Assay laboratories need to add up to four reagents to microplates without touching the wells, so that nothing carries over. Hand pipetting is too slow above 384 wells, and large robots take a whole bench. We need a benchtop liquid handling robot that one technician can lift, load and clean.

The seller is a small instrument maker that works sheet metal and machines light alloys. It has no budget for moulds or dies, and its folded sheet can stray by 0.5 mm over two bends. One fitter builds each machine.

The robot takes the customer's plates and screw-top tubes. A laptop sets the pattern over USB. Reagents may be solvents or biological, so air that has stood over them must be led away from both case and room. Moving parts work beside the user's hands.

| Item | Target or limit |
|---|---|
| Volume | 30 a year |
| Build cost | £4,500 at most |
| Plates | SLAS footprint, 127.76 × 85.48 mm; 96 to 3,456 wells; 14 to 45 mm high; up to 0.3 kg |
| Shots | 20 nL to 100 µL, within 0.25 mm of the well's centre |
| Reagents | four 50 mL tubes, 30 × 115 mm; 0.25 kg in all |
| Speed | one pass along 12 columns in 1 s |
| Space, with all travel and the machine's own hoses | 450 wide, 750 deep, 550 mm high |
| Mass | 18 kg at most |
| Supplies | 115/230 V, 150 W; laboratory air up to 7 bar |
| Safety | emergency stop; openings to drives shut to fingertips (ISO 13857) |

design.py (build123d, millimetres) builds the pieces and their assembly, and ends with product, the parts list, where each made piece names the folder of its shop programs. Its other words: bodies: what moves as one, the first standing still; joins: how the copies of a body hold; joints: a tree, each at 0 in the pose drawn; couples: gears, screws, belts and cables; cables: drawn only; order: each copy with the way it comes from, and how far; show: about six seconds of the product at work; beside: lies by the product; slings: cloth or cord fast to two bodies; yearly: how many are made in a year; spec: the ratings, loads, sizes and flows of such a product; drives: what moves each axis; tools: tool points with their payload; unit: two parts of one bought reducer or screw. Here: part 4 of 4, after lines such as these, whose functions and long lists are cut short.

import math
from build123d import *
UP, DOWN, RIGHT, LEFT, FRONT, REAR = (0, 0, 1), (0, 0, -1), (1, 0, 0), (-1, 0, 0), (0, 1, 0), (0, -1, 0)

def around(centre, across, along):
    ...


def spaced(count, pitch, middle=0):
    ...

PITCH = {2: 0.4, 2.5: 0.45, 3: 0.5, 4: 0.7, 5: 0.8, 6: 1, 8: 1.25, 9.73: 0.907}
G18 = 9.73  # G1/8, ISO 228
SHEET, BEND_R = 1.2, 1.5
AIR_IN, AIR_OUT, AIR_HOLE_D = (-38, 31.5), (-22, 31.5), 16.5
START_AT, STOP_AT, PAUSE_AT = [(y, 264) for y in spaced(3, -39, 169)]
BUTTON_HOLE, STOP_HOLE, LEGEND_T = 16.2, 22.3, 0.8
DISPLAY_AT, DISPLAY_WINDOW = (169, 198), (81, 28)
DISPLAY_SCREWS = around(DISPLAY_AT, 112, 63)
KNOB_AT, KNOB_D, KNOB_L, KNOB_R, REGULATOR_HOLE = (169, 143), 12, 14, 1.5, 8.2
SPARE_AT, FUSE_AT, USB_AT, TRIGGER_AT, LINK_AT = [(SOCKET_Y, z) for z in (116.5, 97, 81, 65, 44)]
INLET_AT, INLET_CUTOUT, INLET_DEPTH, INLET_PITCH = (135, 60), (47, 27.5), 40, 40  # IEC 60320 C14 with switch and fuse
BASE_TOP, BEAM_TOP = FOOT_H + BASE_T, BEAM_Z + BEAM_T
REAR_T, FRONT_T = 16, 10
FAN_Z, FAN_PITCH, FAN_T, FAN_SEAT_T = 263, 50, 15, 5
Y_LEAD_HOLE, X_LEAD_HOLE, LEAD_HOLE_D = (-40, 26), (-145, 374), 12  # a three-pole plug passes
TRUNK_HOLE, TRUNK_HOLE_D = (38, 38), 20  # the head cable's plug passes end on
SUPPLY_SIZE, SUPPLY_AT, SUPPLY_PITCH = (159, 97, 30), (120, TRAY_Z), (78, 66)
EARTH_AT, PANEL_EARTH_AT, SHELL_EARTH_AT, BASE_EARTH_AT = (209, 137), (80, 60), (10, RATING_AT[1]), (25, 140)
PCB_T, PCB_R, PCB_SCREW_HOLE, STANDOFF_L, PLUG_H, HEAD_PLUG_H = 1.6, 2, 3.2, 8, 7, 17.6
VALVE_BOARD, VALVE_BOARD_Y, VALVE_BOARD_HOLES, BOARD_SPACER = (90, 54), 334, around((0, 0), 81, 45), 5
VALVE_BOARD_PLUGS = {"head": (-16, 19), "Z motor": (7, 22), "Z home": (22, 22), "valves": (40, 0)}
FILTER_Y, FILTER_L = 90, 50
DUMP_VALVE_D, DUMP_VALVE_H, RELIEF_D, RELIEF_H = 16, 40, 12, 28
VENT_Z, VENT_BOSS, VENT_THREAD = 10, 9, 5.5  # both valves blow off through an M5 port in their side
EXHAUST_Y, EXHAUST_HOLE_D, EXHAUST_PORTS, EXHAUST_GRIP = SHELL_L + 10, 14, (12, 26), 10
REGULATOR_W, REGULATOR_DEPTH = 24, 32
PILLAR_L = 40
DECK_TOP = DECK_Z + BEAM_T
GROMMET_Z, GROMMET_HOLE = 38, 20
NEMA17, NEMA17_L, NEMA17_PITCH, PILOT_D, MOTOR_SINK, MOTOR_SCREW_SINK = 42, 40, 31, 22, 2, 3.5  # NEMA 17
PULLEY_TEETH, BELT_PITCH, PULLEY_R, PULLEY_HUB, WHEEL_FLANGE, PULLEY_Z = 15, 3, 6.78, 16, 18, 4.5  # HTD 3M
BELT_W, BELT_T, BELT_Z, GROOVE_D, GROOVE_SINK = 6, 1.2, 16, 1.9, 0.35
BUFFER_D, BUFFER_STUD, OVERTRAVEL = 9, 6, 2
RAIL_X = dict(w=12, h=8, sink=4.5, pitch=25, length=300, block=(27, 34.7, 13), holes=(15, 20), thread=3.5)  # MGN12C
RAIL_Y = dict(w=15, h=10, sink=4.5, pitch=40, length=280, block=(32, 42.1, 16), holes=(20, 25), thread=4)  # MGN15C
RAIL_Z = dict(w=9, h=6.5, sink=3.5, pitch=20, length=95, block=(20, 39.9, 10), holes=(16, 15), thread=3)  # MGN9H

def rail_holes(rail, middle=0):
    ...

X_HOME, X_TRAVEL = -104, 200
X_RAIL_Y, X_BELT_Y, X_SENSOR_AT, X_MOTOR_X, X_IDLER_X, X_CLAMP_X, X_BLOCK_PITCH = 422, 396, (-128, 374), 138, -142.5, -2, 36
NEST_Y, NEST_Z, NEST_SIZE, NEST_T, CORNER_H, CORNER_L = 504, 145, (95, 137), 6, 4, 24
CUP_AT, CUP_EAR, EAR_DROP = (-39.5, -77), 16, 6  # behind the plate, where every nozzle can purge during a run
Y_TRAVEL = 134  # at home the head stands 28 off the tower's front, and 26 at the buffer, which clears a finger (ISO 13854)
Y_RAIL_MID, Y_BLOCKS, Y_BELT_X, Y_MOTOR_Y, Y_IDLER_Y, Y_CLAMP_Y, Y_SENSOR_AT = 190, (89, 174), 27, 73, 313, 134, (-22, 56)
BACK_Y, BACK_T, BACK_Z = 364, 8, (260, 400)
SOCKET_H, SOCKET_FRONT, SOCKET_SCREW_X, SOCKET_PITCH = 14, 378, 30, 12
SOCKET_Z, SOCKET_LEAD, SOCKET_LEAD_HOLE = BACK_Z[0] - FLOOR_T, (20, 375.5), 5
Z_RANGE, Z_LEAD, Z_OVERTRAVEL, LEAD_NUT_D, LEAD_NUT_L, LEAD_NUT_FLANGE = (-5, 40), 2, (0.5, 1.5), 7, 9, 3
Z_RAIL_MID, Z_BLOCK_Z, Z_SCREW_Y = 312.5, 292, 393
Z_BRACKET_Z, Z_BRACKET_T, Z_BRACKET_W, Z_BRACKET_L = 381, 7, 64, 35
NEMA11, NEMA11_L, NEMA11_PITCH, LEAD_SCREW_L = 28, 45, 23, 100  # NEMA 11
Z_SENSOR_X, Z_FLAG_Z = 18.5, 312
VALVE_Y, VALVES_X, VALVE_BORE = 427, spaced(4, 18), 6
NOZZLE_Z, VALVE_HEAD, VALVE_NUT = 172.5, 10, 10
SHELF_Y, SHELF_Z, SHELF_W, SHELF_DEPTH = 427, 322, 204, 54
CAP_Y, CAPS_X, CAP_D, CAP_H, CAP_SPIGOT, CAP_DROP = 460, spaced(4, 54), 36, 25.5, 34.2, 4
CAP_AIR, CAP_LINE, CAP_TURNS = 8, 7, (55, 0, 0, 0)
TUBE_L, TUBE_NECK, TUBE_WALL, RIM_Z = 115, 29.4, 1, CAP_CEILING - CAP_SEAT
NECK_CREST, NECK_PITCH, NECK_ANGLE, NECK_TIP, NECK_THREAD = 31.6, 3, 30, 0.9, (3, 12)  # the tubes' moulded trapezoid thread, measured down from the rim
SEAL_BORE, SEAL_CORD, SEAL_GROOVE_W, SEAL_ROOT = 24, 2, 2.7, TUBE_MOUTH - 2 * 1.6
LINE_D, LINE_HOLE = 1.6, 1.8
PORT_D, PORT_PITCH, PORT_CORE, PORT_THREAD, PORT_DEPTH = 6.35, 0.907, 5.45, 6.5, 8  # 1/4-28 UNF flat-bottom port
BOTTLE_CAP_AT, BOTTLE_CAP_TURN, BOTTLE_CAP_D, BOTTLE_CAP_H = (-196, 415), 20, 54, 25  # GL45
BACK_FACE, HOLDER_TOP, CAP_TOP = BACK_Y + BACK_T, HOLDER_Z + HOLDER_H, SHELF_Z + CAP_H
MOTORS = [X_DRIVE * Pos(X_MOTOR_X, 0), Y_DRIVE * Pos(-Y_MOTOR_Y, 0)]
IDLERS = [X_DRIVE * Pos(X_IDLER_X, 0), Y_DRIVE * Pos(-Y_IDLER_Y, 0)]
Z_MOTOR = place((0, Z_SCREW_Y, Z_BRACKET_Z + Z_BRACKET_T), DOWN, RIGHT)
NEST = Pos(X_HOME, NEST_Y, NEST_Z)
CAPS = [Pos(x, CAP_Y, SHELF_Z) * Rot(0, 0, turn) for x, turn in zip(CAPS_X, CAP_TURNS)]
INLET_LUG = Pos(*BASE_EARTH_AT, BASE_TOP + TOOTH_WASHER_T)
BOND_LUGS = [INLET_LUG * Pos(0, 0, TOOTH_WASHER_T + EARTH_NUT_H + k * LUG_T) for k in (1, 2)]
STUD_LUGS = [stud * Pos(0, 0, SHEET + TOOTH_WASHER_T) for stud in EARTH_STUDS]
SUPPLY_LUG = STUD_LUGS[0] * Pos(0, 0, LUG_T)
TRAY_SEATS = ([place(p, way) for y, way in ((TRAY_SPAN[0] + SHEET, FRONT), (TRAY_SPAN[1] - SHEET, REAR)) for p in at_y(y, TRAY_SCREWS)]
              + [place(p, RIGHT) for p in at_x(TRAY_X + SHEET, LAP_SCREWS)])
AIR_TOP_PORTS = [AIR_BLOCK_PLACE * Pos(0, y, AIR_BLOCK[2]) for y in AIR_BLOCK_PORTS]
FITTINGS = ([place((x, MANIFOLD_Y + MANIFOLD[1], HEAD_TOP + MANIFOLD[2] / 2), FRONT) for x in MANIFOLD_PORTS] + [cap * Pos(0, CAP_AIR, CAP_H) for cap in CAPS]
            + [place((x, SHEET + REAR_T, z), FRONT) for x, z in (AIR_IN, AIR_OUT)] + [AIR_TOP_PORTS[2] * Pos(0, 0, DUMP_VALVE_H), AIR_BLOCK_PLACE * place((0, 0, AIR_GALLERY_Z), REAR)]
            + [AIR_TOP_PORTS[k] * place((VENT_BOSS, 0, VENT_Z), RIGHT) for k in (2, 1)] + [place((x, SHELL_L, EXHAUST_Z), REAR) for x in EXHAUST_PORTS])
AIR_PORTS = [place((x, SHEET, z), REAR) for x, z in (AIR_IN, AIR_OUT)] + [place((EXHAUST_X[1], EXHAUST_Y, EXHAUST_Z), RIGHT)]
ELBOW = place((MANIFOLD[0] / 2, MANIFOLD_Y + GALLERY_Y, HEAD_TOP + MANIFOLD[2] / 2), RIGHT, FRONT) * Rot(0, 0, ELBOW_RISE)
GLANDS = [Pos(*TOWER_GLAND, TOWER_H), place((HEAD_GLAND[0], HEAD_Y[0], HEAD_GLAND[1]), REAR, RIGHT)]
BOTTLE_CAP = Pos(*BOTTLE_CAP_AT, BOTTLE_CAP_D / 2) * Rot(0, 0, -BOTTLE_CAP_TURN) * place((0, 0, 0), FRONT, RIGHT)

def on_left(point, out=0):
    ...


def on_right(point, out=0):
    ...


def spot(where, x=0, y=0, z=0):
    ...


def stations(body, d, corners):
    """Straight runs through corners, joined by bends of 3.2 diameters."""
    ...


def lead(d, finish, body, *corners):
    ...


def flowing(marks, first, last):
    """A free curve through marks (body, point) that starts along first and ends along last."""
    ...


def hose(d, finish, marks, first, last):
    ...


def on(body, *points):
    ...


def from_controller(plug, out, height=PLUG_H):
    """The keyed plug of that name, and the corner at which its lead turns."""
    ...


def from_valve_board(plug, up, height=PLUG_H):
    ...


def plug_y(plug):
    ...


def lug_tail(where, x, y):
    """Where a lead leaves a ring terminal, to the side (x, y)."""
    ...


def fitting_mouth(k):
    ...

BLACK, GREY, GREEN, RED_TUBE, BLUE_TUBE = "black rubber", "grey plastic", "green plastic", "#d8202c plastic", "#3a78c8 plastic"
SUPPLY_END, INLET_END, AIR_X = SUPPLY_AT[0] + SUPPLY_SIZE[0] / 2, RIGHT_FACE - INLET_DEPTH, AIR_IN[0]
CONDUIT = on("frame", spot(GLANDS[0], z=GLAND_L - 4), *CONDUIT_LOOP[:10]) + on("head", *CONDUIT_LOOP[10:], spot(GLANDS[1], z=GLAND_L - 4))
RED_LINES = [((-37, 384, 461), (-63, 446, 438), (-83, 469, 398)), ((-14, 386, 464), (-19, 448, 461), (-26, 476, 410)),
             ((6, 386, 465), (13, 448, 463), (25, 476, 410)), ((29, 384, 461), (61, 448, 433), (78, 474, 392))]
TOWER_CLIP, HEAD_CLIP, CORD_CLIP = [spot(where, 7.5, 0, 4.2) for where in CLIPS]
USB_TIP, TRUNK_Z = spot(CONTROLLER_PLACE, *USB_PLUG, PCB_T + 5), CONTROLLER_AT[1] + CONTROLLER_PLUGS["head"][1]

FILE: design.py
# Rails and leads (each board end is a keyed JST or Micro-Fit plug; the side panel's leads have loops, and unplug as it is drawn off):
# mains  115/230 V: inlet with its 3 A fuse and two-pole switch > one sheathed cord, 2 x 0.75 mm2, on insulated receptacles > clip > supply L and N.
#     No other lead carries mains, and every low-voltage lead passes it 15 mm off or more.
# earth  inlet > stud of its side panel; inlet > bolt in the base > studs of tower shell and tray > supply. The tray's screws bond its bracket and the uprights. The other covers enclose 24 V at most.
# 24 V, 6.5 A, from the supply to the controller's "supply" plug, fused there at 5 A: fan ("fan"), 5 V converter.
# 24 V, 35 mA, from that rail through a resettable fuse of its own (F2, holds 0.2 A, trips at 0.4): the stop loop, which leaves the case at the link socket.
# 24 V switched, through the side panel's 3 A fuse ("fuse"), a soft-start transistor and a contact of the force-guided relay K1. The emergency stop ("stop") and the
#     shorting plug ("link") cut both and reset the drivers; only Start ("start") pulls K1 in again, and the microcontroller reads its break contact:
#     X and Y steppers, 1 A a phase at most, from drivers A2 and A3 ("X motor", "Y motor"); dump valve, 0.1 A ("air");
#     Z stepper, 0.67 A, from A4, and each valve's timed spike, 0.6 A for 0.4 ms, through "head".
# 5 V, 2 A, from the controller's converter: microcontroller, display ("display"), transducer ("pressure"), home switches ("X home", "Y home").
# 5 V, 1 A, from the valve board's converter on the switched rail: the valves' hold current, 0.12 A each ("valves"), and the third home switch ("Z home").
# Inputs: "pause", "trigger", and USB from the side socket. No axis has a brake or an encoder.
CABLES = [
    lead(6, "white plastic", "frame", (INLET_END, *INLET_AT), (-10, *INLET_AT), (-10, 85, 48), (-10, 85, 96), (*CORD_CLIP[:2], 96), (*CORD_CLIP[:2], 154), (-9, SUPPLY_END, 154)),
    # The inlet's earth lead is longer than the cord's slack, and parts last
    lead(2, GREEN, "frame", (INLET_END, 150, 52), (8, 150, 52), (8, 194, 52), (8, 194, 24), (40, 194, 24), (40, 160, 24), lug_tail(INLET_LUG, 0, 1)),
    lead(2, GREEN, "frame", lug_tail(BOND_LUGS[0], -1, 0), (3, 146, 22), (3, 168, 22), (-1, 168, 82), (-8, 204, 82), (-8, 204, 110), (4.5, 206, 122), lug_tail(STUD_LUGS[0], 0, 1)),
    lead(2, GREEN, "frame", lug_tail(SUPPLY_LUG, 1, 0), (3, 221, 137), (-12, 216, 137), (-12, SUPPLY_END, 137)),
    lead(2, GREEN, "frame", (INLET_END, 120, 68), (8, 120, 68), (8, 100, 68), (40, 100, 60), lug_tail(STUD_LUGS[1], 1, 0)),
    lead(2, GREEN, "frame", lug_tail(BOND_LUGS[1], 0, -1), (20, 100, 24), (0, 60, 24), (SHELL_EARTH_AT[0], 30, 40), (SHELL_EARTH_AT[0], 12, 40), lug_tail(STUD_LUGS[2], 1, 0)),
    lead(4, "red plastic", "frame", *from_controller("supply", 37), (37, 206, 240), (-10, 216, 240), (-10, 216, 198), (-10, SUPPLY_END, 198)),
    # The fuse's lead has a two-pole Micro-Fit plug and the supply's a JST VH, so that they can't be swapped
    lead(4, "red plastic", "frame", *from_controller("fuse", 50), (50, 58, 160), (12, 58, FUSE_AT[1] + 6), (12, *FUSE_AT), spot(on_right(FUSE_AT), z=-32)),
    lead(2.5, BLACK, "frame", *from_controller("fan", 32), (32, plug_y("fan"), 238), (14, 52, 238), (14, SHEET + REAR_T + FAN_T, 238)),
    lead(3.5, BLACK, "frame", *from_controller("Y motor", 35), (35, 116, 246), (Y_BELT_X, 110, 269), (Y_BELT_X, Y_MOTOR_Y + NEMA17 / 2, 269)),
    lead(2.5, GREY, "frame", *from_controller("Y home", 32), (32, 106, 242), (-36, 100, 250), (*Y_LEAD_HOLE, 250), (*Y_LEAD_HOLE, BEAM_TOP + 5), (Y_SENSOR_AT[0], Y_LEAD_HOLE[1], BEAM_TOP + 5),
         (Y_SENSOR_AT[0], Y_SENSOR_AT[1] - 3.5, BEAM_TOP + 2)),
    lead(3.5, BLACK, "frame", *from_controller("X motor", 35), (35, 200, 92), (26, 250, 70), (3, 310, GROMMET_Z), (3, X_BELT_Y, GROMMET_Z), (80, X_BELT_Y, 26), (X_MOTOR_X - NEMA17 / 2, X_BELT_Y, 26)),
    lead(2.5, GREY, "frame", *from_controller("X home", 32), (32, 188, 88), (23, 250, 62), (-2, 310, GROMMET_Z + 4), (-2, 378, GROMMET_Z + 4), (*X_LEAD_HOLE, GROMMET_Z + 4), (*X_LEAD_HOLE, DECK_TOP + 3),
         (X_SENSOR_AT[0] - 3.5, X_SENSOR_AT[1], DECK_TOP + 3)),
    lead(2.5, GREY, "frame", *from_controller("pressure", 32), (32, plug_y("pressure"), 104), (24, 184, 72), spot(AIR_TOP_PORTS[0], z=37), spot(AIR_TOP_PORTS[0], z=28)),
    *[lead(1.6, finish, "frame", *[(x, y + side, z) for x, y, z in (*from_controller("air", 37), (37, 168, 104), (42, 190, 62), spot(AIR_TOP_PORTS[2], 40, 0, 27),
                                                                    spot(AIR_TOP_PORTS[2], DUMP_VALVE_D / 2, 0, 27))]) for side, finish in ((-1.25, "red plastic"), (1.25, BLACK))],
    # The left side's leads come over the tray's top
    lead(2.5, GREY, "frame", *from_controller("pause", 32), (32, plug_y("pause"), 250), (-8, *PAUSE_AT), spot(on_left(PAUSE_AT), z=-30)),
    *[lead(1.6, "red plastic", "frame", *[(x, y + side * 1.25, z) for x, y, z in from_controller("stop", 32)], (32, plug_y("stop") + side * 1.25, STOP_AT[1]), (-4, STOP_AT[0] + side * 4, STOP_AT[1]),
           spot(on_left(STOP_AT, LEGEND_T), -side * 4, 0, -36)) for side in (-1, 1)],
    lead(2.5, GREY, "frame", *from_controller("start", 32), (32, plug_y("start"), START_AT[1]), (-8, *START_AT), spot(on_left(START_AT), z=-30)),
    lead(3, GREY, "frame", *from_controller("display", 33), (33, plug_y("display"), 242), (-33, plug_y("display"), 242), (-33, plug_y("display"), DISPLAY_AT[1]),
         spot(on_left((plug_y("display"), DISPLAY_AT[1]), -SHEET), z=-14)),
    lead(3, "red plastic", "frame", *from_controller("link", 33), (33, 66, 76), (18, 58, 30), (18, 36, LINK_AT[1]), spot(on_right(LINK_AT), z=-13)),
    lead(2.5, GREY, "frame", *from_controller("trigger", 42), (42, 72, 84), (42, 52, 50), (24, 48, 56), (24, *TRIGGER_AT), spot(on_right(TRIGGER_AT), z=-16)),
    lead(3.5, BLACK, "frame", USB_TIP, (USB_TIP[0], 30, USB_TIP[2]), (USB_TIP[0], 46, 104), (USB_TIP[0], 53, USB_AT[1]), (-4, 53, USB_AT[1]), (-4, *USB_AT), spot(on_right(USB_AT), z=-20)),
    # 14-core flexible cable to the head, with a latching plug at each end; its crimped contacts come out of the plugs to pass the conduit.
    # A clip takes the drag at each end. With the tower's end unplugged, the cable pays out as the head's cover is lifted.
    {"d": 6, "finish": BLACK, "through": stations("frame", 6, [*from_controller("head", 53, HEAD_PLUG_H), (53, 66, TRUNK_Z), (*TOWER_CLIP[:2], TRUNK_Z), (*TOWER_CLIP[:2], 262),
                                                               (*TRUNK_HOLE, 290), (*TRUNK_HOLE, BEAM_TOP + 3)])
     + [["frame", spot(GLANDS[0], z=-11), UP]] + flowing(CONDUIT, UP, FRONT) + [["head", spot(GLANDS[1], z=-9), FRONT]]
     + stations("head", 6, [(HEAD_CLIP[0], BACK_Y - 8, HEAD_CLIP[2]), (HEAD_CLIP[0], BACK_Y + 32, HEAD_CLIP[2]), (HEAD_CLIP[0], BACK_Y + 32, 443), *from_valve_board("head", 443, HEAD_PLUG_H)[::-1]])},
    lead(3, BLACK, "head", *from_valve_board("Z motor", 424), (VALVE_BOARD_PLUGS["Z motor"][0], Z_SCREW_Y - NEMA11 / 2, 424)),
    lead(2.5, GREY, "head", *from_valve_board("Z home", 410), (40, Z_SCREW_Y - 4, 410), (40, Z_SCREW_Y - 4, Z_BRACKET_Z - 2.5), (Z_SENSOR_X + 3.5, Z_SCREW_Y - 4, Z_BRACKET_Z - 2.5)),
    lead(4, BLACK, "head", *from_valve_board("valves", 420), (41, BACK_Y + 13, 420), (41, BACK_Y + 13, 310), (*SOCKET_LEAD, 285), (*SOCKET_LEAD, SOCKET_Z)),
    # The valves' leads hang in loops under the head
    *[hose(3, BLACK, on("nozzles", (x, VALVE_Y - 4.5, HOLDER_TOP + 4), (x, VALVE_Y - 16, HOLDER_TOP), (x, VALVE_Y - 46, HOLDER_TOP - 12))
           + on("head", (u, (BACK_Y + SOCKET_FRONT) / 2, SOCKET_Z - SOCKET_H + 1)), REAR, UP) for x, u in zip(VALVES_X, spaced(4, SOCKET_PITCH))],
    # Air: inlet > filter > regulator > dump valve > air block > outlet, and elbow > manifold > caps.
    # At a stop, without mains and for a change of tubes the dump valve vents them, and the regulator keeps its setting.
    # The 6 mm tube with which the user joins the outlet to the elbow, through the rear clip, is not fitted
    lead(4, BLUE_TUBE, "frame", fitting_mouth(8), (AIR_X, FILTER_Y - FILTER_L / 2 + 3, AIR_IN[1])),
    lead(4, BLUE_TUBE, "frame", (AIR_X, FILTER_Y + FILTER_L / 2 - 3, AIR_IN[1]), (AIR_X, KNOB_AT[0], AIR_IN[1]), (AIR_X, KNOB_AT[0], KNOB_AT[1] - REGULATOR_W / 2 + 3)),
    lead(4, BLUE_TUBE, "frame", (AIR_X, KNOB_AT[0] + REGULATOR_W / 2 - 3, KNOB_AT[1]), (AIR_X, spot(AIR_TOP_PORTS[2])[1], KNOB_AT[1]), spot(FITTINGS[10], z=32), fitting_mouth(10)),
    lead(4, BLUE_TUBE, "frame", fitting_mouth(11), spot(FITTINGS[11], z=30), spot(FITTINGS[9], z=30), fitting_mouth(9)),
    # Exhaust: dump valve and relief valve > exhaust block > port on the right side, from which the user leads a 6 mm tube to a trap bottle or the extraction.
    # The regulator has no vent, so no air that has stood over the reagents enters the case.
    *[lead(4, BLUE_TUBE, "frame", fitting_mouth(12 + k), (x, *fitting_mouth(12 + k)[1:]), fitting_mouth(14 + k)) for k, x in enumerate(EXHAUST_PORTS)],
    *[hose(4, RED_TUBE, on("head", fitting_mouth(k), a) + on("nozzles", b, c, fitting_mouth(k + 4)), FRONT, DOWN) for k, (a, b, c) in enumerate(RED_LINES)],
    # Liquid: ETFE dip lines, sealed by a ferrule in each cap's top, from the bottom of each tube to its valve
    *[lead(LINE_D, "clear", "nozzles", spot(where, 0, -1, RIM_Z - TUBE_L + 4), spot(where, 0, -CAP_LINE, -60), spot(where, 0, -CAP_LINE, CAP_H + 10),
           (spot(where)[0], SHELF_Y - 5, CAP_TOP + 10), (1.4 * x, SHELF_Y - 5, 275), (x, VALVE_Y, 252), (x, VALVE_Y, HOLDER_TOP + VALVE_HEAD + 2)) for where, x in zip(CAPS, VALVES_X)],
    # Air tube and wash lines of the bottle cap
    hose(6, BLACK, on("frame", spot(BOTTLE_CAP, z=BOTTLE_CAP_H + 4), (-163, 490, 16), (-148, 545, 3), (-170, 602, 3), (-215, 616, 3), (-263, 609, 3), (-313, 574, 3), (-339, 512, 3), (-333, 444, 3),
                      (-306, 383, 3), (-257, 320, 3), (-201, 274, 3), (-147, 253, 3), (-70, 249, 3)), tuple(Plane(BOTTLE_CAP).z_dir), RIGHT),
    *[hose(2.5, "white plastic", on("frame", spot(BOTTLE_CAP, u, v, BOTTLE_CAP_H), spot(BOTTLE_CAP, u * 0.8, v * 0.5, 8), (-222 + u / 4, 396 - u / 4, 25 - v / 4), (-252 + u / 2, 388 - u / 2, 17 - v / 3)),
           tuple(-Plane(BOTTLE_CAP).z_dir), (-0.95, -0.2, -0.2)) for u, v in around((0, 0), 16, 16)],
]


# ================================================================ Product

def copies(name, *numbers):
    """copies("Foot", 6) is Foot-1 to Foot-6; copies("Foot", 3, 4) is Foot-3 and Foot-4."""
    first, last = numbers if len(numbers) == 2 else (1, numbers[0])
    return [f"{name}-{k}" for k in range(first, last + 1)]


def made(name, material, finish, **more):
    return {name: {"folder": name.lower().replace(" ", "_"), "material": material, "finish": finish, **more}}


def standard(designation, *names):
    return {name: {"bought": designation, **({"finish": "stainless steel"} if name in BRIGHT else {})} for name in names}


def bought(name, what, finish, material, grams, *threads, **more):
    return {name: {"bought": what, "finish": finish, "material": material, "grams": grams, **({"threads": list(threads)} if threads else {}), **more}}


def thread(male, d, pitch, start, end):
    start, end = [p if isinstance(p, tuple) else (0, 0, p) for p in (start, end)]
    return {"male": male, "d": d, "pitch": pitch, "from": start, "to": end}


def female(points, d, top, depth):
    return [thread(False, d, PITCH[d], (x, y, top), (x, y, top - depth)) for x, y in points]


def guide(axis, rail, size, rail_grams, block_grams):
    what = f"miniature profile rail {size}, {rail['length']} long, with ball blocks"
    return {**bought(f"{axis} rail", what, "stainless steel", "stainless steel 420", rail_grams),
            **bought(f"{axis} block", what, "stainless steel", "stainless steel 420", block_grams, *female(around((0, 0), *rail["holes"]), 3, rail["block"][2], rail["thread"]))}


def put(names, way=None, travel=30, **more):
    names = [names] if isinstance(names, str) else names
    return {"put": names, **({"from": way, "travel": travel} if way else {}), **more}


def group(name, *steps):
    return {"group": name, "steps": list(steps)}


def belt_axis_steps(n, axis, slide, along, across, end):
    """Rail, motor, idler, buffers, home switch, belt and slide on a bed; n is 1 for X and 2 for Y."""
    rail = {"X": RAIL_X, "Y": RAIL_Y}[axis]
    return [put(f"{axis} rail-1", UP), put(copies(f"{axis} rail screw", len(rail_holes(rail))), UP),
            group(f"{axis} motor", put([f"Belt motor-{n}", f"Belt rotor-{n}"]), put(f"Pulley-{n}", UP), put(f"Pulley screw-{n}", across, 10)),
            put(f"@{axis} motor", DOWN), put(copies("Motor screw", 4 * n - 3, 4 * n), UP), put(f"{axis} block-1", along, 320), put(f"{axis} block-2", along, 320),
            put(f"Tensioner-{n}", DOWN), put(f"Jack screw-{n}", end), put(f"Idler spacer-{n}", UP), put([f"Idler bearing-{n}", f"Idler-{n}"], UP),
            put(f"Idler spacer-{n + 2}", UP), put(f"Idler screw-{n}", UP, 40),  # 1.2 N m
            put(copies("Buffer", 2 * n - 1, 2 * n), UP), put(f"Home switch-{n}", UP), put(copies("Switch screw", 2 * n - 1, 2 * n), UP),
            put(f"{axis} belt-1", in_place="wound"),  # an endless belt, hung over both wheels; simplified. The jack screw tensions it, and the idler's screw locks that.
            group(f"{axis} slide", put(slide), put(f"Home flag-{n}", DOWN), put(copies("Flag screw", 2 * n - 1, 2 * n), DOWN),
                  put(f"Belt clamp-{n}", DOWN), put(copies("Clamp screw", 2 * n - 1, 2 * n), UP)),
            put(f"@{axis} slide", UP), put(copies(f"{axis} block screw", 8), UP)]


def earth_steps(n, lugs, way, seat=True):
    """The serrated washer on the seat, the lugs, and the nut on its lock washer."""
    lock = n + len(STUD_LUGS) + 1 + len(TRAY_SEATS)
    return [*[put(f"Tooth washer-{n}", way)] * seat, *[put(f"Earth lug-{k}", way) for k in lugs], put(f"Tooth washer-{lock}", way), put(f"Earth nut-{n}", way)]


def fitting_step(k, way):
    return put([f"Fitting-{k}", f"Fitting collar-{k}"], way, 15)


ALU, STEEL, STAINLESS, TURNED_STEEL = "aluminium 6061-T6", "steel DC01", "stainless steel 304", "free-cutting steel 11SMnPb30"
WHITE, BLACK_ALU, BLACK_PLASTIC, NICKEL = "#f0f0ee paint", "#1c1c1e anodised aluminium", "#141414 plastic", "nickel"
BELT_MOTOR = "NEMA 17 stepper motor, 1.8 deg, 0.48 N m, 1 A"
SCREW_MOTOR = "NEMA 11 stepper motor, 1.8 deg, 0.1 N m, 0.67 A, with lead screw Tr5 x 2 and preloaded nut"
IDLER, PUSH_IN, PORT, ELBOW_FITTING = "HTD 3M idler, 15 teeth, on two ball bearings MR84ZZ with a spacer between them", "push-in fitting M5 for 4 mm tube", "push-in fitting M5 for 6 mm tube", "push-in swivel elbow G1/8 for 6 mm tube"
LCD = "serial LCD module, 16 x 2, 5 V 0.1 W"
START, STOP = "square push button 16 mm, 24 V 1 A", "emergency stop button 22 mm, latching, normally closed, 24 V 3 A"
BRIGHT = [f"{name} screw" for name in ("Panel", "Rear", "Cover", "Wall", "Lid", "Nest", "Spring", "Guard", "Head", "Display", "Inlet", "Socket", "Holder", "Z arm", "Valve", "Knob",
                                       "Manifold", "Belt guard")] + ["Earth bolt"]
VENT = thread(False, 5, 0.8, (VENT_BOSS, 0, VENT_Z), (VENT_BOSS - VENT_THREAD, 0, VENT_Z))
MM_A_TURN = PULLEY_TEETH * BELT_PITCH
WELL_PITCH = 9
FIRST_COLUMN = NEST_Y - 5.5 * WELL_PITCH - VALVE_Y  # column 1 of the plate lies under the nozzles
PURGE_X = -X_HOME - CUP_AT[0]  # the waste cup lies under the middle of the head

product = {
    "name": "Benchtop liquid handling robot",
    "yearly": 30,
    "pieces": {
        **made("Base", ALU, BLACK_ALU), **made("Rear upright", ALU, BLACK_ALU), **made("Front upright", ALU, "aluminium"), **made("Y beam", ALU, "aluminium"),
        **made("X deck", ALU, "aluminium"), **made("Deck post", ALU, "aluminium"), **made("Tray", "galvanised steel DX51D", "zinc steel"), **made("Air block", ALU, "aluminium"),
        **made("Tray bracket", "galvanised steel DX51D", "zinc steel"), **made("Exhaust block", ALU, "aluminium"),
        **made("Controller board", "FR4", "green plastic"), **made("Valve board", "FR4", "green plastic"),
        **made("Tower shell", STEEL, WHITE), **made("Side panel", STEEL, WHITE), **made("Front shield", STAINLESS, "stainless steel"),
        **made("Top cover", STEEL, WHITE), **made("Cover end", STEEL, WHITE), **made("Cover lug", STEEL, WHITE), **made("Cover cheek", STEEL, WHITE),
        **made("Button plate", STAINLESS, "stainless steel"), **made("Rating plate", "aluminium 5052-H32", "aluminium"), **made("Pressure knob", "acetal (POM)", "white plastic"),
        **made("Stage rear wall", STEEL, WHITE), **made("Stage front wall", STEEL, WHITE), **made("Stage lid", ALU, WHITE),
        **made("X carriage", ALU, "aluminium"), **made("Nest bracket", ALU, "aluminium"), **made("Drip guard", STEEL, WHITE), **made("Nest", ALU, BLACK_ALU),
        **made("Plate spring", "stainless spring steel 301", "stainless steel"), **made("Waste cup", "acetal (POM)", "#eeeeea plastic"),
        **made("Belt clamp", ALU, "aluminium"), **made("Tensioner", ALU, "aluminium"), **made("Idler spacer", TURNED_STEEL, "zinc steel"), **made("Home flag", STEEL, "zinc steel"),
        **made("Y arm", ALU, "#3a3030 anodised aluminium"), **made("Arm hood", "aluminium 5052-H32", BLACK_ALU), **made("Head mount", ALU, BLACK_ALU),
        **made("Back plate", ALU, "aluminium"), **made("Z bracket", ALU, "aluminium"),
        **made("Z carriage", ALU, "aluminium"), **made("Z arm", ALU, "aluminium"), **made("Valve holder", ALU, "aluminium"), **made("Shelf", STAINLESS, "stainless steel"),
        **made("Reagent cap", ALU, "#c0282c anodised aluminium"), **made("Head cover", STEEL, WHITE), **made("Head top", STEEL, WHITE), **made("Manifold", ALU, BLACK_ALU),
        **made("Cap spigot", ALU, "aluminium"), **made("Belt guard", STAINLESS, "stainless steel"), **made("Z shutter", STAINLESS, "stainless steel"), **made("Head floor", STAINLESS, "stainless steel"),

        # Metal to metal, screws on the moving bodies, set screws, buffers and the idlers' screws take medium thread lock. Thumb screws and those that clamp plastic go in dry.
        **standard("ISO4762 M5x16", "Frame screw"), **standard("ISO4762 M4x25", "Earth bolt"), **standard("ISO4762 M4x12", "Mount screw", "Bracket screw", "Tray screw"),
        **standard("ISO4762 M4x16", "Back plate screw", "Z bracket screw", "Z arm screw", "Holder screw"),
        **standard("ISO4762 M3x16", "Air block screw", "Exhaust block screw", "Manifold screw"), **standard("ISO4762 M3x8", "Motor screw", "Z rail screw", "Nut screw"), **standard("ISO4762 M2.5x10", "Z motor screw"),
        **standard("ISO4762 M3x10", "Filter screw", "Clamp screw", "X rail screw", "Y rail screw", "X block screw", "Y block screw", "Z block screw"),
        **standard("ISO7380 M3x8", "Panel screw", "Wall screw", "Display screw", "Clip screw", "Switch screw", "Hood screw", "Head screw", "Belt guard screw"),
        **standard("ISO7380 M3x10", "Inlet screw", "Socket screw"),
        **standard("ISO7380 M3x6", "Supply screw", "Board screw", "Flag screw"), **standard("ISO7380 M3x5", "Valve board screw"), **standard("ISO7380 M3x4", "Guard screw"),
        **standard("ISO7380 M4x20", "Fan screw"), **standard("ISO7380 M4x25", "Idler screw"), **standard("ISO7380 M3x20", "Jack screw"), **standard("ISO7380 M6x12", "Rear screw"),
        **standard("ISO7045 M4x6", "Cover screw"), **standard("ISO7045 M2x4", "Spring screw"), **standard("ISO10642 M3x12", "Lid screw", "Nest screw"),
        **standard("ISO4026 M3x6", "Pulley screw", "Valve screw"), **standard("ISO4026 M2x4", "Knob screw"),
        **standard("ISO4032 M4", "Earth nut"), **standard("ISO10511 M3", "Inlet nut"),
        **standard("ISO2338 4x16", "Dowel"), **standard("ISO2338 6x60", "Deck dowel"), **standard("FOOT 20x3", "Foot"),
        "Cap seal": {"bought": f"ORING {SEAL_BORE}x{SEAL_CORD}", "material": "rubber EPDM"},
        **standard("CLINCH M3", "Manifold nut", "Clip nut"), **standard("CLINCH M4", "Cover nut", "Bracket nut"), **standard("STANDOFF M3x8", "Standoff"), **standard("STUD M4x12", "Earth stud"),
        **bought("Lid pillar", "hexagon spacer M3 x 40, male and female", NICKEL, "brass C360", 8, thread(True, 3, 0.5, 0, -6), thread(False, 3, 0.5, PILLAR_L, PILLAR_L - 8)),
        **bought("Board spacer", "hexagon spacer M3 x 5, male and female", NICKEL, "brass C360", 1, thread(True, 3, 0.5, 0, -4), thread(False, 3, 0.5, BOARD_SPACER, BOARD_SPACER - 4)),
        **bought("Datum pin", "hardened locating pin 3 x 12 with cone nose, stainless", "stainless steel", "stainless steel 420", 0.6),
        **bought("Thumb screw", "knurled thumb screw M3 x 10, plastic head", BLACK_PLASTIC, STAINLESS, 1.6, thread(True, 3, 0.5, 0, -10)),

        **guide("X", RAIL_X, "MGN12C", 195, 34), **guide("Y", RAIL_Y, "MGN15C", 297, 59), **guide("Z", RAIL_Z, "MGN9H", 36, 26),
        **bought("Belt motor", BELT_MOTOR, "blackened steel", "steel", 225, *female(around((0, 0), NEMA17_PITCH, NEMA17_PITCH), 3, 0, 4.5)),
        **bought("Belt rotor", BELT_MOTOR, "steel", "steel", 65),
        **bought("Pulley", "HTD 3M pulley, 15 teeth, 5 mm bore", "aluminium", ALU, 6, thread(False, 3, 0.5, (8, 0, 3.5), (2.5, 0, 3.5))),
        **bought("Idler", IDLER, "aluminium", ALU, 3), **bought("Idler bearing", IDLER, "steel", "steel", 0.5),  # both inner rings and their spacer as one
        **bought("X belt", "toothed belt HTD 3M, 3 mm pitch, 6 wide, 606 long, glass cord", BLACK, "rubber", 9),
        **bought("Y belt", "toothed belt HTD 3M, 3 mm pitch, 6 wide, 525 long, glass cord", BLACK, "rubber", 8),
        # The buffer's sleeve and core are drawn as one
        **bought("Buffer", "buffer pin 9 x 10, urethane sleeve on a steel core with M4 stud", BLACK, "steel", 3.5, thread(True, 4, 0.7, 0, -BUFFER_STUD)),
        **bought("Home switch", "slotted optical home switch, 5 V, 5 mm gap", BLACK_PLASTIC, "PC", 3),
        **bought("Z motor", SCREW_MOTOR, "blackened steel", "steel", 130, *female(around((0, 0), NEMA11_PITCH, NEMA11_PITCH), 2.5, 0, 3.8)),
        **bought("Lead screw", SCREW_MOTOR, "stainless steel", STAINLESS, 51), **bought("Lead nut", SCREW_MOTOR, BLACK_PLASTIC, "acetal (POM)", 2),

        **bought("Power supply", "enclosed power supply 115/230 V to 24 V 6.5 A 150 W", "aluminium", ALU, 480, *[thread(False, 3, 0.5, (x, y, 0), (x, y, 5.5)) for x, y in around((0, 0), *SUPPLY_PITCH)]),
        **bought("Earth lug", "ring terminal M4, tinned", "tin", "copper", 0.35),
        **bought("Tooth washer", "serrated lock washer DIN 6798 A 4.3", "zinc steel", "steel", 0.15),  # drawn flat
        **bought("Fan", "fan 60 x 15, 24 V 1.7 W", BLACK_PLASTIC, "PBT-GF30 V0", 40),
        **bought("Mains inlet", "mains inlet IEC C14 with filter, two-pole switch and slow 3 A fuse, 250 V 6 A", BLACK_PLASTIC, "PA6-GF30 V0", 70),
        **bought("Blanking plug", "blanking plug for a 12 mm hole", BLACK_PLASTIC, "PA6", 2, thread(True, 12, 1, 0, -8)),
        **bought("Fuse holder", "panel fuse holder with slow fuse 5 x 20, 24 V 3 A", BLACK_PLASTIC, "PA6-GF30 V0", 8, thread(True, 12, 1, 0, -8)),
        **bought("USB socket", "round panel socket, USB", BLACK_PLASTIC, "PA6", 6, thread(True, 12, 1, 0, -8)),
        **bought("Trigger socket", "round panel socket, 2 poles, 24 V 1 A", BLACK_PLASTIC, "PA6", 4, thread(True, 12, 1, 0, -8)),
        **bought("Socket nut", "ring nut M12 x 1", BLACK_PLASTIC, "PA6", 0.3, thread(False, 12, 1, 0, 3)),
        **bought("Link socket", "panel socket GX16, 2 poles, 5 A", NICKEL, "zinc", 9, thread(True, 16, 1, 0, -9), thread(True, 16, 1, 1.5, 7)),
        **bought("Link plug", "cable plug GX16, 2 poles, bridged", NICKEL, "zinc", 16, thread(False, 16, 1, 2, 7)),
        **bought("Plug sleeve", "heat-shrink marker sleeve", "#e6e060 plastic", "HDPE", 0.3),
        **bought("Start button", START, BLACK_PLASTIC, "PC", 9, thread(True, 16, 1, 0, -8)), **bought("Start lens", START, "#10a860 plastic", "PC", 1),
        **bought("Pause button", "round push button 16 mm, 24 V 1 A", BLACK_PLASTIC, "PC", 9, thread(True, 16, 1, 0, -8)),

        **bought("Button nut", "panel nut M16 x 1", NICKEL, "brass C360", 3, thread(False, 16, 1, 0, 3)),
        **bought("Emergency stop", STOP, BLACK_PLASTIC, "PA6", 24, thread(True, 22, 1, 0, -8)), **bought("Stop mushroom", STOP, "#c0282c plastic", "PA6", 6),
        **bought("Stop legend", "legend disc for a 22 mm stop button", "#e0a820 plastic", "PVC", 1),
        **bought("Stop nut", "panel nut M22 x 1", BLACK_PLASTIC, "PA6", 2, thread(False, 22, 1, 0, 4)),
        **bought("Display", LCD, "#7d8c90 plastic", "glass", 40),
        **bought("Display board", LCD, "green plastic", "FR4", 32, *female([(y - DISPLAY_AT[0], z - DISPLAY_AT[1]) for y, z in DISPLAY_SCREWS], 3, 0, 8)),
        **bought("Conduit gland", "gland M20 x 1.5 for 16 mm corrugated conduit", "#111111 plastic", "PA6", 14, thread(True, 20, 1.5, 0, -9)),
        **bought("Conduit", "corrugated flexible conduit hose, 16 mm outside", "#111111 plastic", "PA6", 30, flexible=True),
        **bought("Gland nut", "lock nut M20 x 1.5", BLACK_PLASTIC, "PA6", 2, thread(False, 20, 1.5, 0, 5)),
        **bought("Grommet", "rubber grommet for a 20 mm hole, 4 mm grip", BLACK, "rubber EPDM", 2),
        **bought("Valve socket", "socket strip, 4 x 2 poles, keyed, 2 A", NICKEL, "PBT-GF30", 14),

        **bought("Fitting", PUSH_IN, NICKEL, "brass C360", 4, thread(True, 5, 0.8, 0, -4)), **bought("Fitting collar", PUSH_IN, "#5868d0 plastic", "acetal (POM)", 0.2),
        **bought("Air port", PORT, NICKEL, "brass C360", 5, thread(True, 5, 0.8, 0, -4)), **bought("Port collar", PORT, BLACK_PLASTIC, "acetal (POM)", 0.3),
        **bought("Elbow stud", ELBOW_FITTING, NICKEL, "brass C360", 7, thread(True, G18, PITCH[G18], 0, -6)), **bought("Inlet elbow", ELBOW_FITTING, BLACK_PLASTIC, "PBT-GF30", 3),
        **bought("Air filter", "in-line air filter 5 micron, 10 bar, for 4 mm tube", "light grey plastic", "PC", 14),
        **bought("Regulator", "miniature precision air regulator, non-relieving, 7 bar to 0.1-3 bar, for 4 mm tube", "aluminium", ALU, 60, thread(True, 8, 0.75, 0, SHEET + 3)),
        **bought("Regulator nut", "panel nut M8 x 0.75", NICKEL, "brass C360", 0.6, thread(False, 8, 0.75, 0, 2)),
        **bought("Relief valve", "air relief valve M5, 3.5 bar, with piped outlet", "brass", "brass C360", 18, thread(True, 5, 0.8, 0, -4), VENT),
        **bought("Dump valve", "solenoid air valve 3/2, normally closed, M5, with piped exhaust, 7 bar, 24 V 2.4 W", BLACK_PLASTIC, "brass C360", 38, thread(True, 5, 0.8, 0, -4),
                 thread(False, 5, 0.8, DUMP_VALVE_H, DUMP_VALVE_H - VENT_THREAD), VENT),
        **bought("Pressure transducer", "pressure sensor M5, 0-4 bar, 5 V", "stainless steel", STAINLESS, 12, thread(True, 5, 0.8, 0, -4)),
        **bought("Microvalve", "solenoid microvalve, normally closed, 24 V spike 5 V hold 0.6 W, with 125 micron nozzle", "#4a4642 paint", "stainless steel 316", 8,
                 thread(False, PORT_D, PORT_PITCH, VALVE_HEAD, VALVE_HEAD - PORT_THREAD)),
        **bought("Line nut", "flangeless PEEK nut 1/4-28 with ferrule", "#b8a078 plastic", "PEEK", 1, thread(True, PORT_D, PORT_PITCH, 0, 1.5 - PORT_THREAD)),
        **bought("Port nut", "headless slotted PEEK nut 1/4-28 with ferrule", BLACK_PLASTIC, "PEEK", 0.3, thread(True, PORT_D, PORT_PITCH, 0, 1.5 - PORT_THREAD)),
        **bought("Reagent tube", "screw-top tube 50 mL, 30 x 115", "clear", "PP", 10),
        **bought("Bottle cap", "bottle cap GL45 with five ports", "#1470c8 plastic", "PP", 22),
        **bought("Rear clip", "nylon P-clip 7 mm", "#f2f0e6 plastic", "PA6", 1), **bought("Side clip", "nylon P-clip 6 mm", "#f2f0e6 plastic", "PA6", 0.5),
        **bought("Harness clip", "nylon P-clip 6 mm", "#f2f0e6 plastic", "PA6", 0.5),
    },
    "bodies": {
        "frame": [],
        "plate": ["X carriage-1", "Nest bracket-1", "Drip guard-1", "Nest-1", "Waste cup-1", "Belt clamp-1", "Home flag-1", *copies("X block", 2), *copies("X block screw", 8),
                  *copies("Bracket screw", 2), *copies("Guard screw", 3), *copies("Nest screw", 3), *copies("Datum pin", 2), *copies("Plate spring", 2), *copies("Spring screw", 4),
                  *copies("Dowel", 7, 8), *copies("Clamp screw", 2), *copies("Flag screw", 2)],
        "head": ["Y arm-1", "Arm hood-1", "Head mount-1", "Back plate-1", "Valve board-1", "Valve socket-1", "Head floor-1", "Head cover-1", "Head top-1", "Manifold-1", "Elbow stud-1", "Inlet elbow-1", "Z rail-1",
                 "Z bracket-1", "Z motor-1", "Belt clamp-2", "Home flag-2", "Home switch-3", "Conduit gland-2", "Gland nut-2", "Harness clip-2", "Clip screw-2", *copies("Y block", 2),
                 *copies("Y block screw", 8), *copies("Hood screw", 4), *copies("Dowel", 9, 12), *copies("Buffer", 5, 6),
                 *copies("Mount screw", 4), *copies("Board spacer", 4), *copies("Valve board screw", 4), *copies("Back plate screw", 4), *copies("Socket screw", 2), *copies("Head screw", 4),
                 *copies("Manifold nut", 2), *copies("Manifold screw", 2), *copies("Z rail screw", 5), *copies("Z bracket screw", 2), *copies("Z motor screw", 4),
                 *copies("Clamp screw", 3, 4), *copies("Flag screw", 3, 4), *copies("Switch screw", 5, 6), *copies("Fitting", 4), *copies("Fitting collar", 4)],
        "nozzles": ["Z block-1", "Z carriage-1", "Lead nut-1", "Z shutter-1", "Z arm-1", "Valve holder-1", "Shelf-1", "Home flag-3", *copies("Z block screw", 4), *copies("Nut screw", 2), *copies("Z arm screw", 2),
                    *copies("Dowel", 13, 14), *copies("Holder screw", 2), *copies("Microvalve", 4), *copies("Line nut", 4), *copies("Valve screw", 4), *copies("Thumb screw", 4),
                    *copies("Reagent cap", 4), *copies("Port nut", 4), *copies("Cap spigot", 4), *copies("Cap seal", 4), *copies("Reagent tube", 4), *copies("Flag screw", 5, 6), *copies("Fitting", 5, 8),
                    *copies("Fitting collar", 5, 8)],
        "X rotor": ["Belt rotor-1", "Pulley-1", "Pulley screw-1"], "X idler": ["Idler-1"],
        "Y rotor": ["Belt rotor-2", "Pulley-2", "Pulley screw-2"], "Y idler": ["Idler-2"],
        "Z rotor": ["Lead screw-1"],
    },
    "joins": [
        *[[name, "Base-1", "glue"] for name in copies("Foot", 6)], ["Rating plate-1", "Tower shell-1", "glue"],
        *[[name, "Base-1", "press"] for name in copies("Dowel", 4) + copies("Deck dowel", 2)],
        *[[name, seat, "press"] for k, seat in enumerate(("Y beam-1", "Nest bracket-1", "Y arm-1", "Head mount-1", "Z carriage-1")) for name in copies("Dowel", 2 * k + 5, 2 * k + 6)],
        # Self-clinching nuts, standoffs and studs: pressed in until the sheet flows into their undercut
        *[[name, "Tray-1", "press"] for name in copies("Standoff", 6) + ["Clip nut-1", "Earth stud-1"]], ["Earth stud-2", "Side panel-1", "press"],
        ["Earth stud-3", "Tower shell-1", "press"],
        *[[name, "Head top-1", "press"] for name in copies("Manifold nut", 2)], *[[name, "Tray bracket-1", "press"] for name in copies("Bracket nut", 2)], ["Cover nut-1", "Cover lug-1", "press"],
        *[[name, "Nest-1", "glue"] for name in copies("Datum pin", 2)],  # retaining compound
        *[[f"Cap spigot-{k}", f"Reagent cap-{k}", "glue"] for k in range(1, 5)],  # epoxy, which also seals the seat; in use the tube's rim clamps the flange on the ceiling
        # TIG corner seams, ground flush before powder coating
        *[[name, "Top cover-1", "weld"] for name in ["Cover end-1"] + copies("Cover cheek", 2)], ["Head top-1", "Head cover-1", "weld"], ["Cover lug-1", "Cover end-1", "weld"],
        *[[name, "Shelf-1", "rests"] for name in copies("Reagent cap", 4)], ["Waste cup-1", "Nest-1", "rests"],
        ["Plug sleeve-1", "Link plug-1", "crimp"],  # shrunk on with heat
        ["Inlet elbow-1", "Elbow stud-1", "press"],  # sold as one: it swivels stiffly on a retaining ring
        ["Display-1", "Display board-1", "solder"],  # sold as one: a bezel holds the glass to its board
    ],
    "joints": [
        {"name": "X", "type": "slide", "on": "frame", "moves": "plate", "at": (X_HOME, X_RAIL_Y, DECK_TOP + 4), "axis": RIGHT, "range": [0, X_TRAVEL]},
        {"name": "Y", "type": "slide", "on": "frame", "moves": "head", "at": (0, sum(Y_BLOCKS) / 2, BEAM_TOP + 5), "axis": FRONT, "range": [0, Y_TRAVEL]},
        {"name": "Z", "type": "slide", "on": "head", "moves": "nozzles", "at": (0, BACK_FACE + 3, Z_BLOCK_Z), "axis": UP, "range": list(Z_RANGE)},
        *[{"name": f"{axis} {part}", "type": "hinge", "on": "frame", "moves": f"{axis} {part}", "at": spot(where, z=BELT_Z), "axis": UP}
          for part, places in (("rotor", MOTORS), ("idler", IDLERS)) for axis, where in zip("XY", places)],
        {"name": "Z rotor", "type": "hinge", "on": "head", "moves": "Z rotor", "at": spot(Z_MOTOR), "axis": UP},
    ],
    "couples": [
        *[{"follows": f"{axis} rotor", "drive": axis, "ratio": sense * 360 / MM_A_TURN, "between": [f"Pulley-{n}", f"Belt clamp-{n}"], "belt": f"{axis} belt-1"}
          for n, axis, sense in ((1, "X", -1), (2, "Y", 1))],
        *[{"follows": f"{axis} idler", "drive": f"{axis} rotor", "between": [f"Idler-{n}", f"Pulley-{n}"], "belt": f"{axis} belt-1"} for n, axis in ((1, "X"), (2, "Y"))],
        # Without current, the preloaded nut's drag and the motor's detent keep Z from sinking
        {"follows": "Z rotor", "drive": "Z", "ratio": -360 / Z_LEAD, "between": ["Lead screw-1", "Lead nut-1"], "unit": True},
    ],
    "drives": [
        {"joint": "X", "by": ["Belt motor-1", "Belt rotor-1"], "rated": 40, "peak": 60, "speed": 250},
        {"joint": "Y", "by": ["Belt motor-2", "Belt rotor-2"], "rated": 40, "peak": 60, "speed": 150},
        {"joint": "Z", "by": ["Z motor-1", "Lead screw-1"], "rated": 50, "peak": 100, "speed": 20},
    ],
    "tools": [{"on": "Microvalve-2", "at": (VALVES_X[1], VALVE_Y, NOZZLE_Z), "payload_kg": 0.25}, {"on": "Nest-1", "at": spot(NEST, z=NEST_T), "payload_kg": 0.3}],
    "slings": [["Conduit-1", "frame", "head"]],
    "cables": CABLES,
    "beside": ["Bottle cap-1"],
    "order": [
        put("Base-1"), put(copies("Foot", 6), DOWN, 10), put(copies("Dowel", 4) + copies("Deck dowel", 2), UP), put(["Rear upright-1", "Front upright-1", *copies("Deck post", 4)], UP),
        put(copies("Frame screw", 8), DOWN), put("Earth bolt-1", DOWN), *earth_steps(4, [5], UP), *earth_steps(5, [6, 7], UP, seat=False),
        put("Fan-1", FRONT), put(copies("Fan screw", 4), FRONT), fitting_step(9, FRONT), fitting_step(10, FRONT), put("Air filter-1", UP), put(copies("Filter screw", 2), UP),
        *[put([f"Air port-{k}", f"Port collar-{k}"], REAR) for k in (1, 2)],
        # Both valves go in with thread sealant, and are stopped with their side ports to the right
        group("air block", put("Air block-1"), put("Dump valve-1", UP), put(["Pressure transducer-1", "Relief valve-1"], UP, 60), fitting_step(11, UP), fitting_step(12, REAR)),
        put("@air block", UP), put(copies("Air block screw", 2), UP), fitting_step(13, RIGHT), fitting_step(14, RIGHT),
        group("exhaust", put("Exhaust block-1"), fitting_step(15, REAR), fitting_step(16, REAR)), put("@exhaust", FRONT), put(copies("Exhaust block screw", 2), FRONT),
        group("tray bracket", put("Tray bracket-1"), put(copies("Bracket nut", 2), LEFT)), put("@tray bracket", FRONT), put(copies("Tooth washer", 5, 6), FRONT), put(copies("Tray screw", 2), FRONT),
        put("Front shield-1", UP, 310), put(["Air port-3", "Port collar-3"], RIGHT), put("Stage rear wall-1", UP, 110), put("Grommet-1", FRONT, 15),
        group("X axis", put("X deck-1"), *belt_axis_steps(1, "X", "X carriage-1", RIGHT, RIGHT, LEFT), put(copies("Lid pillar", 6), UP)),
        put("@X axis", UP, 110), put(copies("Frame screw", 9, 12), UP), put("Stage front wall-1", FRONT, 80),
        put(copies("Wall screw", 2), LEFT), put(copies("Wall screw", 3, 4), RIGHT), put(copies("Wall screw", 5, 6), FRONT), put("Stage lid-1", UP), put(copies("Lid screw", 6), UP),
        group("bracket", put("Nest bracket-1"), put(copies("Dowel", 7, 8), DOWN), put("Drip guard-1", UP), put(copies("Guard screw", 3), UP)),
        put("@bracket", UP, 60), put(copies("Bracket screw", 2), DOWN),
        group("nest", put("Nest-1"), put(copies("Datum pin", 2), UP), put("Plate spring-1", REAR), put(copies("Spring screw", 2), REAR), put("Plate spring-2", RIGHT),
              put(copies("Spring screw", 3, 4), RIGHT)),
        put("@nest", UP), put(copies("Nest screw", 3), UP), put("Waste cup-1", UP, 40),
        group("Y axis", put("Y beam-1"), put(copies("Dowel", 5, 6), DOWN), *belt_axis_steps(2, "Y", "Y arm-1", FRONT, REAR, FRONT),
              put(copies("Dowel", 9, 10), UP), put("Belt guard-1", FRONT), put(copies("Belt guard screw", 2), FRONT)),
        put("@Y axis", UP, 60), put(copies("Frame screw", 13, 16), UP), put("Arm hood-1", UP, 40), put(copies("Hood screw", 2), LEFT), put(copies("Hood screw", 3, 4), RIGHT),
        # The shell goes on first; its tubes and leads are joined from the open right side
        group("left side", put("Tower shell-1"), put("Earth stud-3", REAR), *earth_steps(3, [3], FRONT), put("Rating plate-1", REAR),
              put(["Start button-1", "Start lens-1"], LEFT, 40), put(["Pause button-1", "Stop legend-1"], LEFT, 40),
              put(["Emergency stop-1", "Stop mushroom-1"], LEFT, 40), put("Button plate-1", RIGHT, 40), put([*copies("Button nut", 2), "Stop nut-1"], RIGHT, 40),
              put(["Display board-1", "Display-1"], RIGHT), put("Regulator-1", RIGHT),
              put([*copies("Display screw", 4), "Regulator nut-1"], LEFT), put("Pressure knob-1", LEFT), put("Knob screw-1", DOWN, 10)),
        put("@left side", path=[(0, -24, 0), (-130, 0, 0)]), put("Side clip-1", LEFT), put(copies("Panel screw", 6), LEFT), put("Rear clip-1", REAR), put(copies("Rear screw", 2), REAR),
        group("tray", put("Tray-1"), put(copies("Standoff", 6), LEFT), put(["Clip nut-1", "Earth stud-1"], RIGHT), *earth_steps(1, [1, 4], LEFT), put("Power supply-1", LEFT),
              put(copies("Supply screw", 4), RIGHT), put("Harness clip-3", LEFT), put("Clip screw-3", LEFT), put("Controller board-1", RIGHT), put(copies("Board screw", 6), RIGHT)),
        put("@tray", path=[(0, -1, 0), (100, 0, 0)]), put(copies("Tooth washer", 7, 8), REAR), put(copies("Tray screw", 3, 4), REAR),
        put(copies("Tooth washer", 9, 10), RIGHT), put(copies("Tray screw", 5, 6), RIGHT),
        group("top cover", put("Top cover-1"), put("Cover end-1", REAR), put("Cover lug-1", FRONT), put(copies("Cover cheek", 2), FRONT), put("Cover nut-1", FRONT),
              put("Conduit gland-1", UP), put("Gland nut-1", DOWN)),
        put("@top cover", UP, 70), put("Panel screw-15", LEFT), put("Panel screw-16", RIGHT), put("Cover screw-1", REAR),
        group("mount", put("Head mount-1"), put(copies("Dowel", 11, 12), FRONT)),
        put("@mount", UP, 40), put(copies("Mount screw", 4), UP, 50), put(copies("Board spacer", 4), UP), put("Valve board-1", UP), put(copies("Valve board screw", 4), UP),
        group("Z axis", put("Back plate-1"), put("Z rail-1", FRONT), put(copies("Z rail screw", 5), FRONT), put("Z block-1", DOWN, 60), put(copies("Buffer", 5, 6), FRONT),
              group("Z slide", put("Z carriage-1"), put(copies("Dowel", 13, 14), FRONT), put("Home flag-3", RIGHT), put(copies("Flag screw", 5, 6), RIGHT), put("Lead nut-1", UP),
                    put(copies("Nut screw", 2), UP)),
              put("@Z slide", FRONT), put(copies("Z block screw", 4), FRONT, 40),
              group("Z drive", put("Z bracket-1"), put(["Z motor-1", "Lead screw-1"], UP, 140), put(copies("Z motor screw", 4), DOWN), put("Home switch-3", DOWN), put(copies("Switch screw", 5, 6), DOWN)),
              # With the slide wound up to its buffer the nut centres the motor, and then the bracket's screws are tightened
              put("@Z drive", UP, 140), put(copies("Z bracket screw", 2), REAR), put("Head floor-1", DOWN), put("Valve socket-1", DOWN), put(copies("Socket screw", 2), DOWN)),
        put("@Z axis", FRONT), put(copies("Back plate screw", 4), FRONT),
        # The head cable, already drawn through glands and conduit, is clipped and plugged in the head before the cover comes down, and in the tower before the side panel goes on
        put("Harness clip-2", UP), put("Clip screw-2", UP),
        group("head cover", put("Head cover-1"), put("Head top-1", UP), put(copies("Manifold nut", 2), DOWN), put("Conduit gland-2", REAR), put("Gland nut-2", FRONT)),
        put("@head cover", UP, 200), put(copies("Head screw", 2), LEFT), put(copies("Head screw", 3, 4), RIGHT),
        put("Conduit-1", in_place="threaded"), put("Harness clip-1", FRONT), put("Clip screw-1", FRONT),
        group("right side", put("Side panel-1"), put("Earth stud-2", RIGHT), *earth_steps(2, [2], LEFT),
              put(["Blanking plug-1", "Fuse holder-1", "USB socket-1", "Trigger socket-1", "Link socket-1", "Mains inlet-1"], RIGHT, 45),
              put([*copies("Socket nut", 4), "Button nut-3"], LEFT, 40), put(copies("Inlet screw", 2), RIGHT), put(copies("Inlet nut", 2), LEFT, 45)),
        put("@right side", RIGHT, 50), put(copies("Panel screw", 7, 14), RIGHT),
        group("link", put("Link plug-1"), put("Plug sleeve-1", in_place="threaded")), put("@link", RIGHT),  # the sleeve is slid on wide and then shrunk
        group("manifold", put("Manifold-1"), *[fitting_step(k, FRONT) for k in range(1, 5)], put(["Elbow stud-1", "Inlet elbow-1"], RIGHT)), put("@manifold", UP), put(copies("Manifold screw", 2), UP),
        group("valves", put("Valve holder-1"), put("Z arm-1", REAR), put(copies("Holder screw", 2), REAR), put(copies("Microvalve", 4), UP, 45), put(copies("Valve screw", 4), FRONT), put(copies("Line nut", 4), UP)),
        put("Z shutter-1", FRONT), put("@valves", FRONT), put(copies("Z arm screw", 2), FRONT),
        # The long legs of the shelf spring in by their play under 285 N at most of the thumb screws' 650
        put("Shelf-1", FRONT), put(copies("Thumb screw", 2), LEFT), put(copies("Thumb screw", 3, 4), RIGHT),
        *[step for k in range(1, 5) for step in (group(f"reagent {k}", put(f"Reagent cap-{k}"), fitting_step(k + 4, UP), put(f"Port nut-{k}", UP),
                                                       group(f"spigot {k}", put(f"Cap spigot-{k}"), put(f"Cap seal-{k}", DOWN, 10)), put(f"@spigot {k}", DOWN),
                                                       put(f"Reagent tube-{k}", DOWN, 21, lead=NECK_PITCH, at=spot(CAPS[k - 1]))), put(f"@reagent {k}", UP, 110))],
        put("Bottle cap-1", UP),
    ],
    "show": [
        {"move": {"Z": 20}, "seconds": 1.1},
        {"move": {"X": PURGE_X + VALVES_X[0], "Y": NEST_Y + CUP_AT[1] - VALVE_Y}, "seconds": 0.8},
        {"move": {"Z": -3}, "seconds": 1.2},
        {"move": {"X": PURGE_X + VALVES_X[-1]}, "seconds": 0.5},
        {"move": {"X": -X_HOME - WELL_PITCH / 2, "Y": FIRST_COLUMN}, "seconds": 0.5},
        {"move": {"Y": FIRST_COLUMN + 11 * WELL_PITCH}, "seconds": 1, "steady": True},
        {"move": {"X": -X_HOME + WELL_PITCH / 2}, "seconds": 0.2},
        {"move": {"Y": FIRST_COLUMN}, "seconds": 1, "steady": True},
        {"move": {"X": X_TRAVEL, "Y": 0, "Z": 15}, "seconds": 1},
    ],
    "spec": {"grams": 16400, "volts": 230, "watts": 150,
             "loads": [*[{"in": name, "bar": 3.5} for name in ("Air block-1", "Manifold-1", "Reagent cap-1", "Reagent tube-1")],
                       {"on": "Shelf-1", "newtons": 60, "way": REAR, "at": (CAPS_X[0], SHELF_Y + SHELF_DEPTH, SHELF_Z - 1)},
                       {"on": "Nest-1", "newtons": 60, "way": DOWN, "at": spot(NEST, 0, NEST_SIZE[1] / 2 - 10, NEST_T)}],
             "flows": [{"of": "air", "bar": 3, "in": spot(ELBOW, 16, 0, 19.5), "out": spot(FITTINGS[0], z=9), "bore": 2},
                       {"of": "air", "bar": 3, "in": spot(FITTINGS[14], z=5), "out": spot(AIR_PORTS[2], z=3), "bore": 2}]},
}
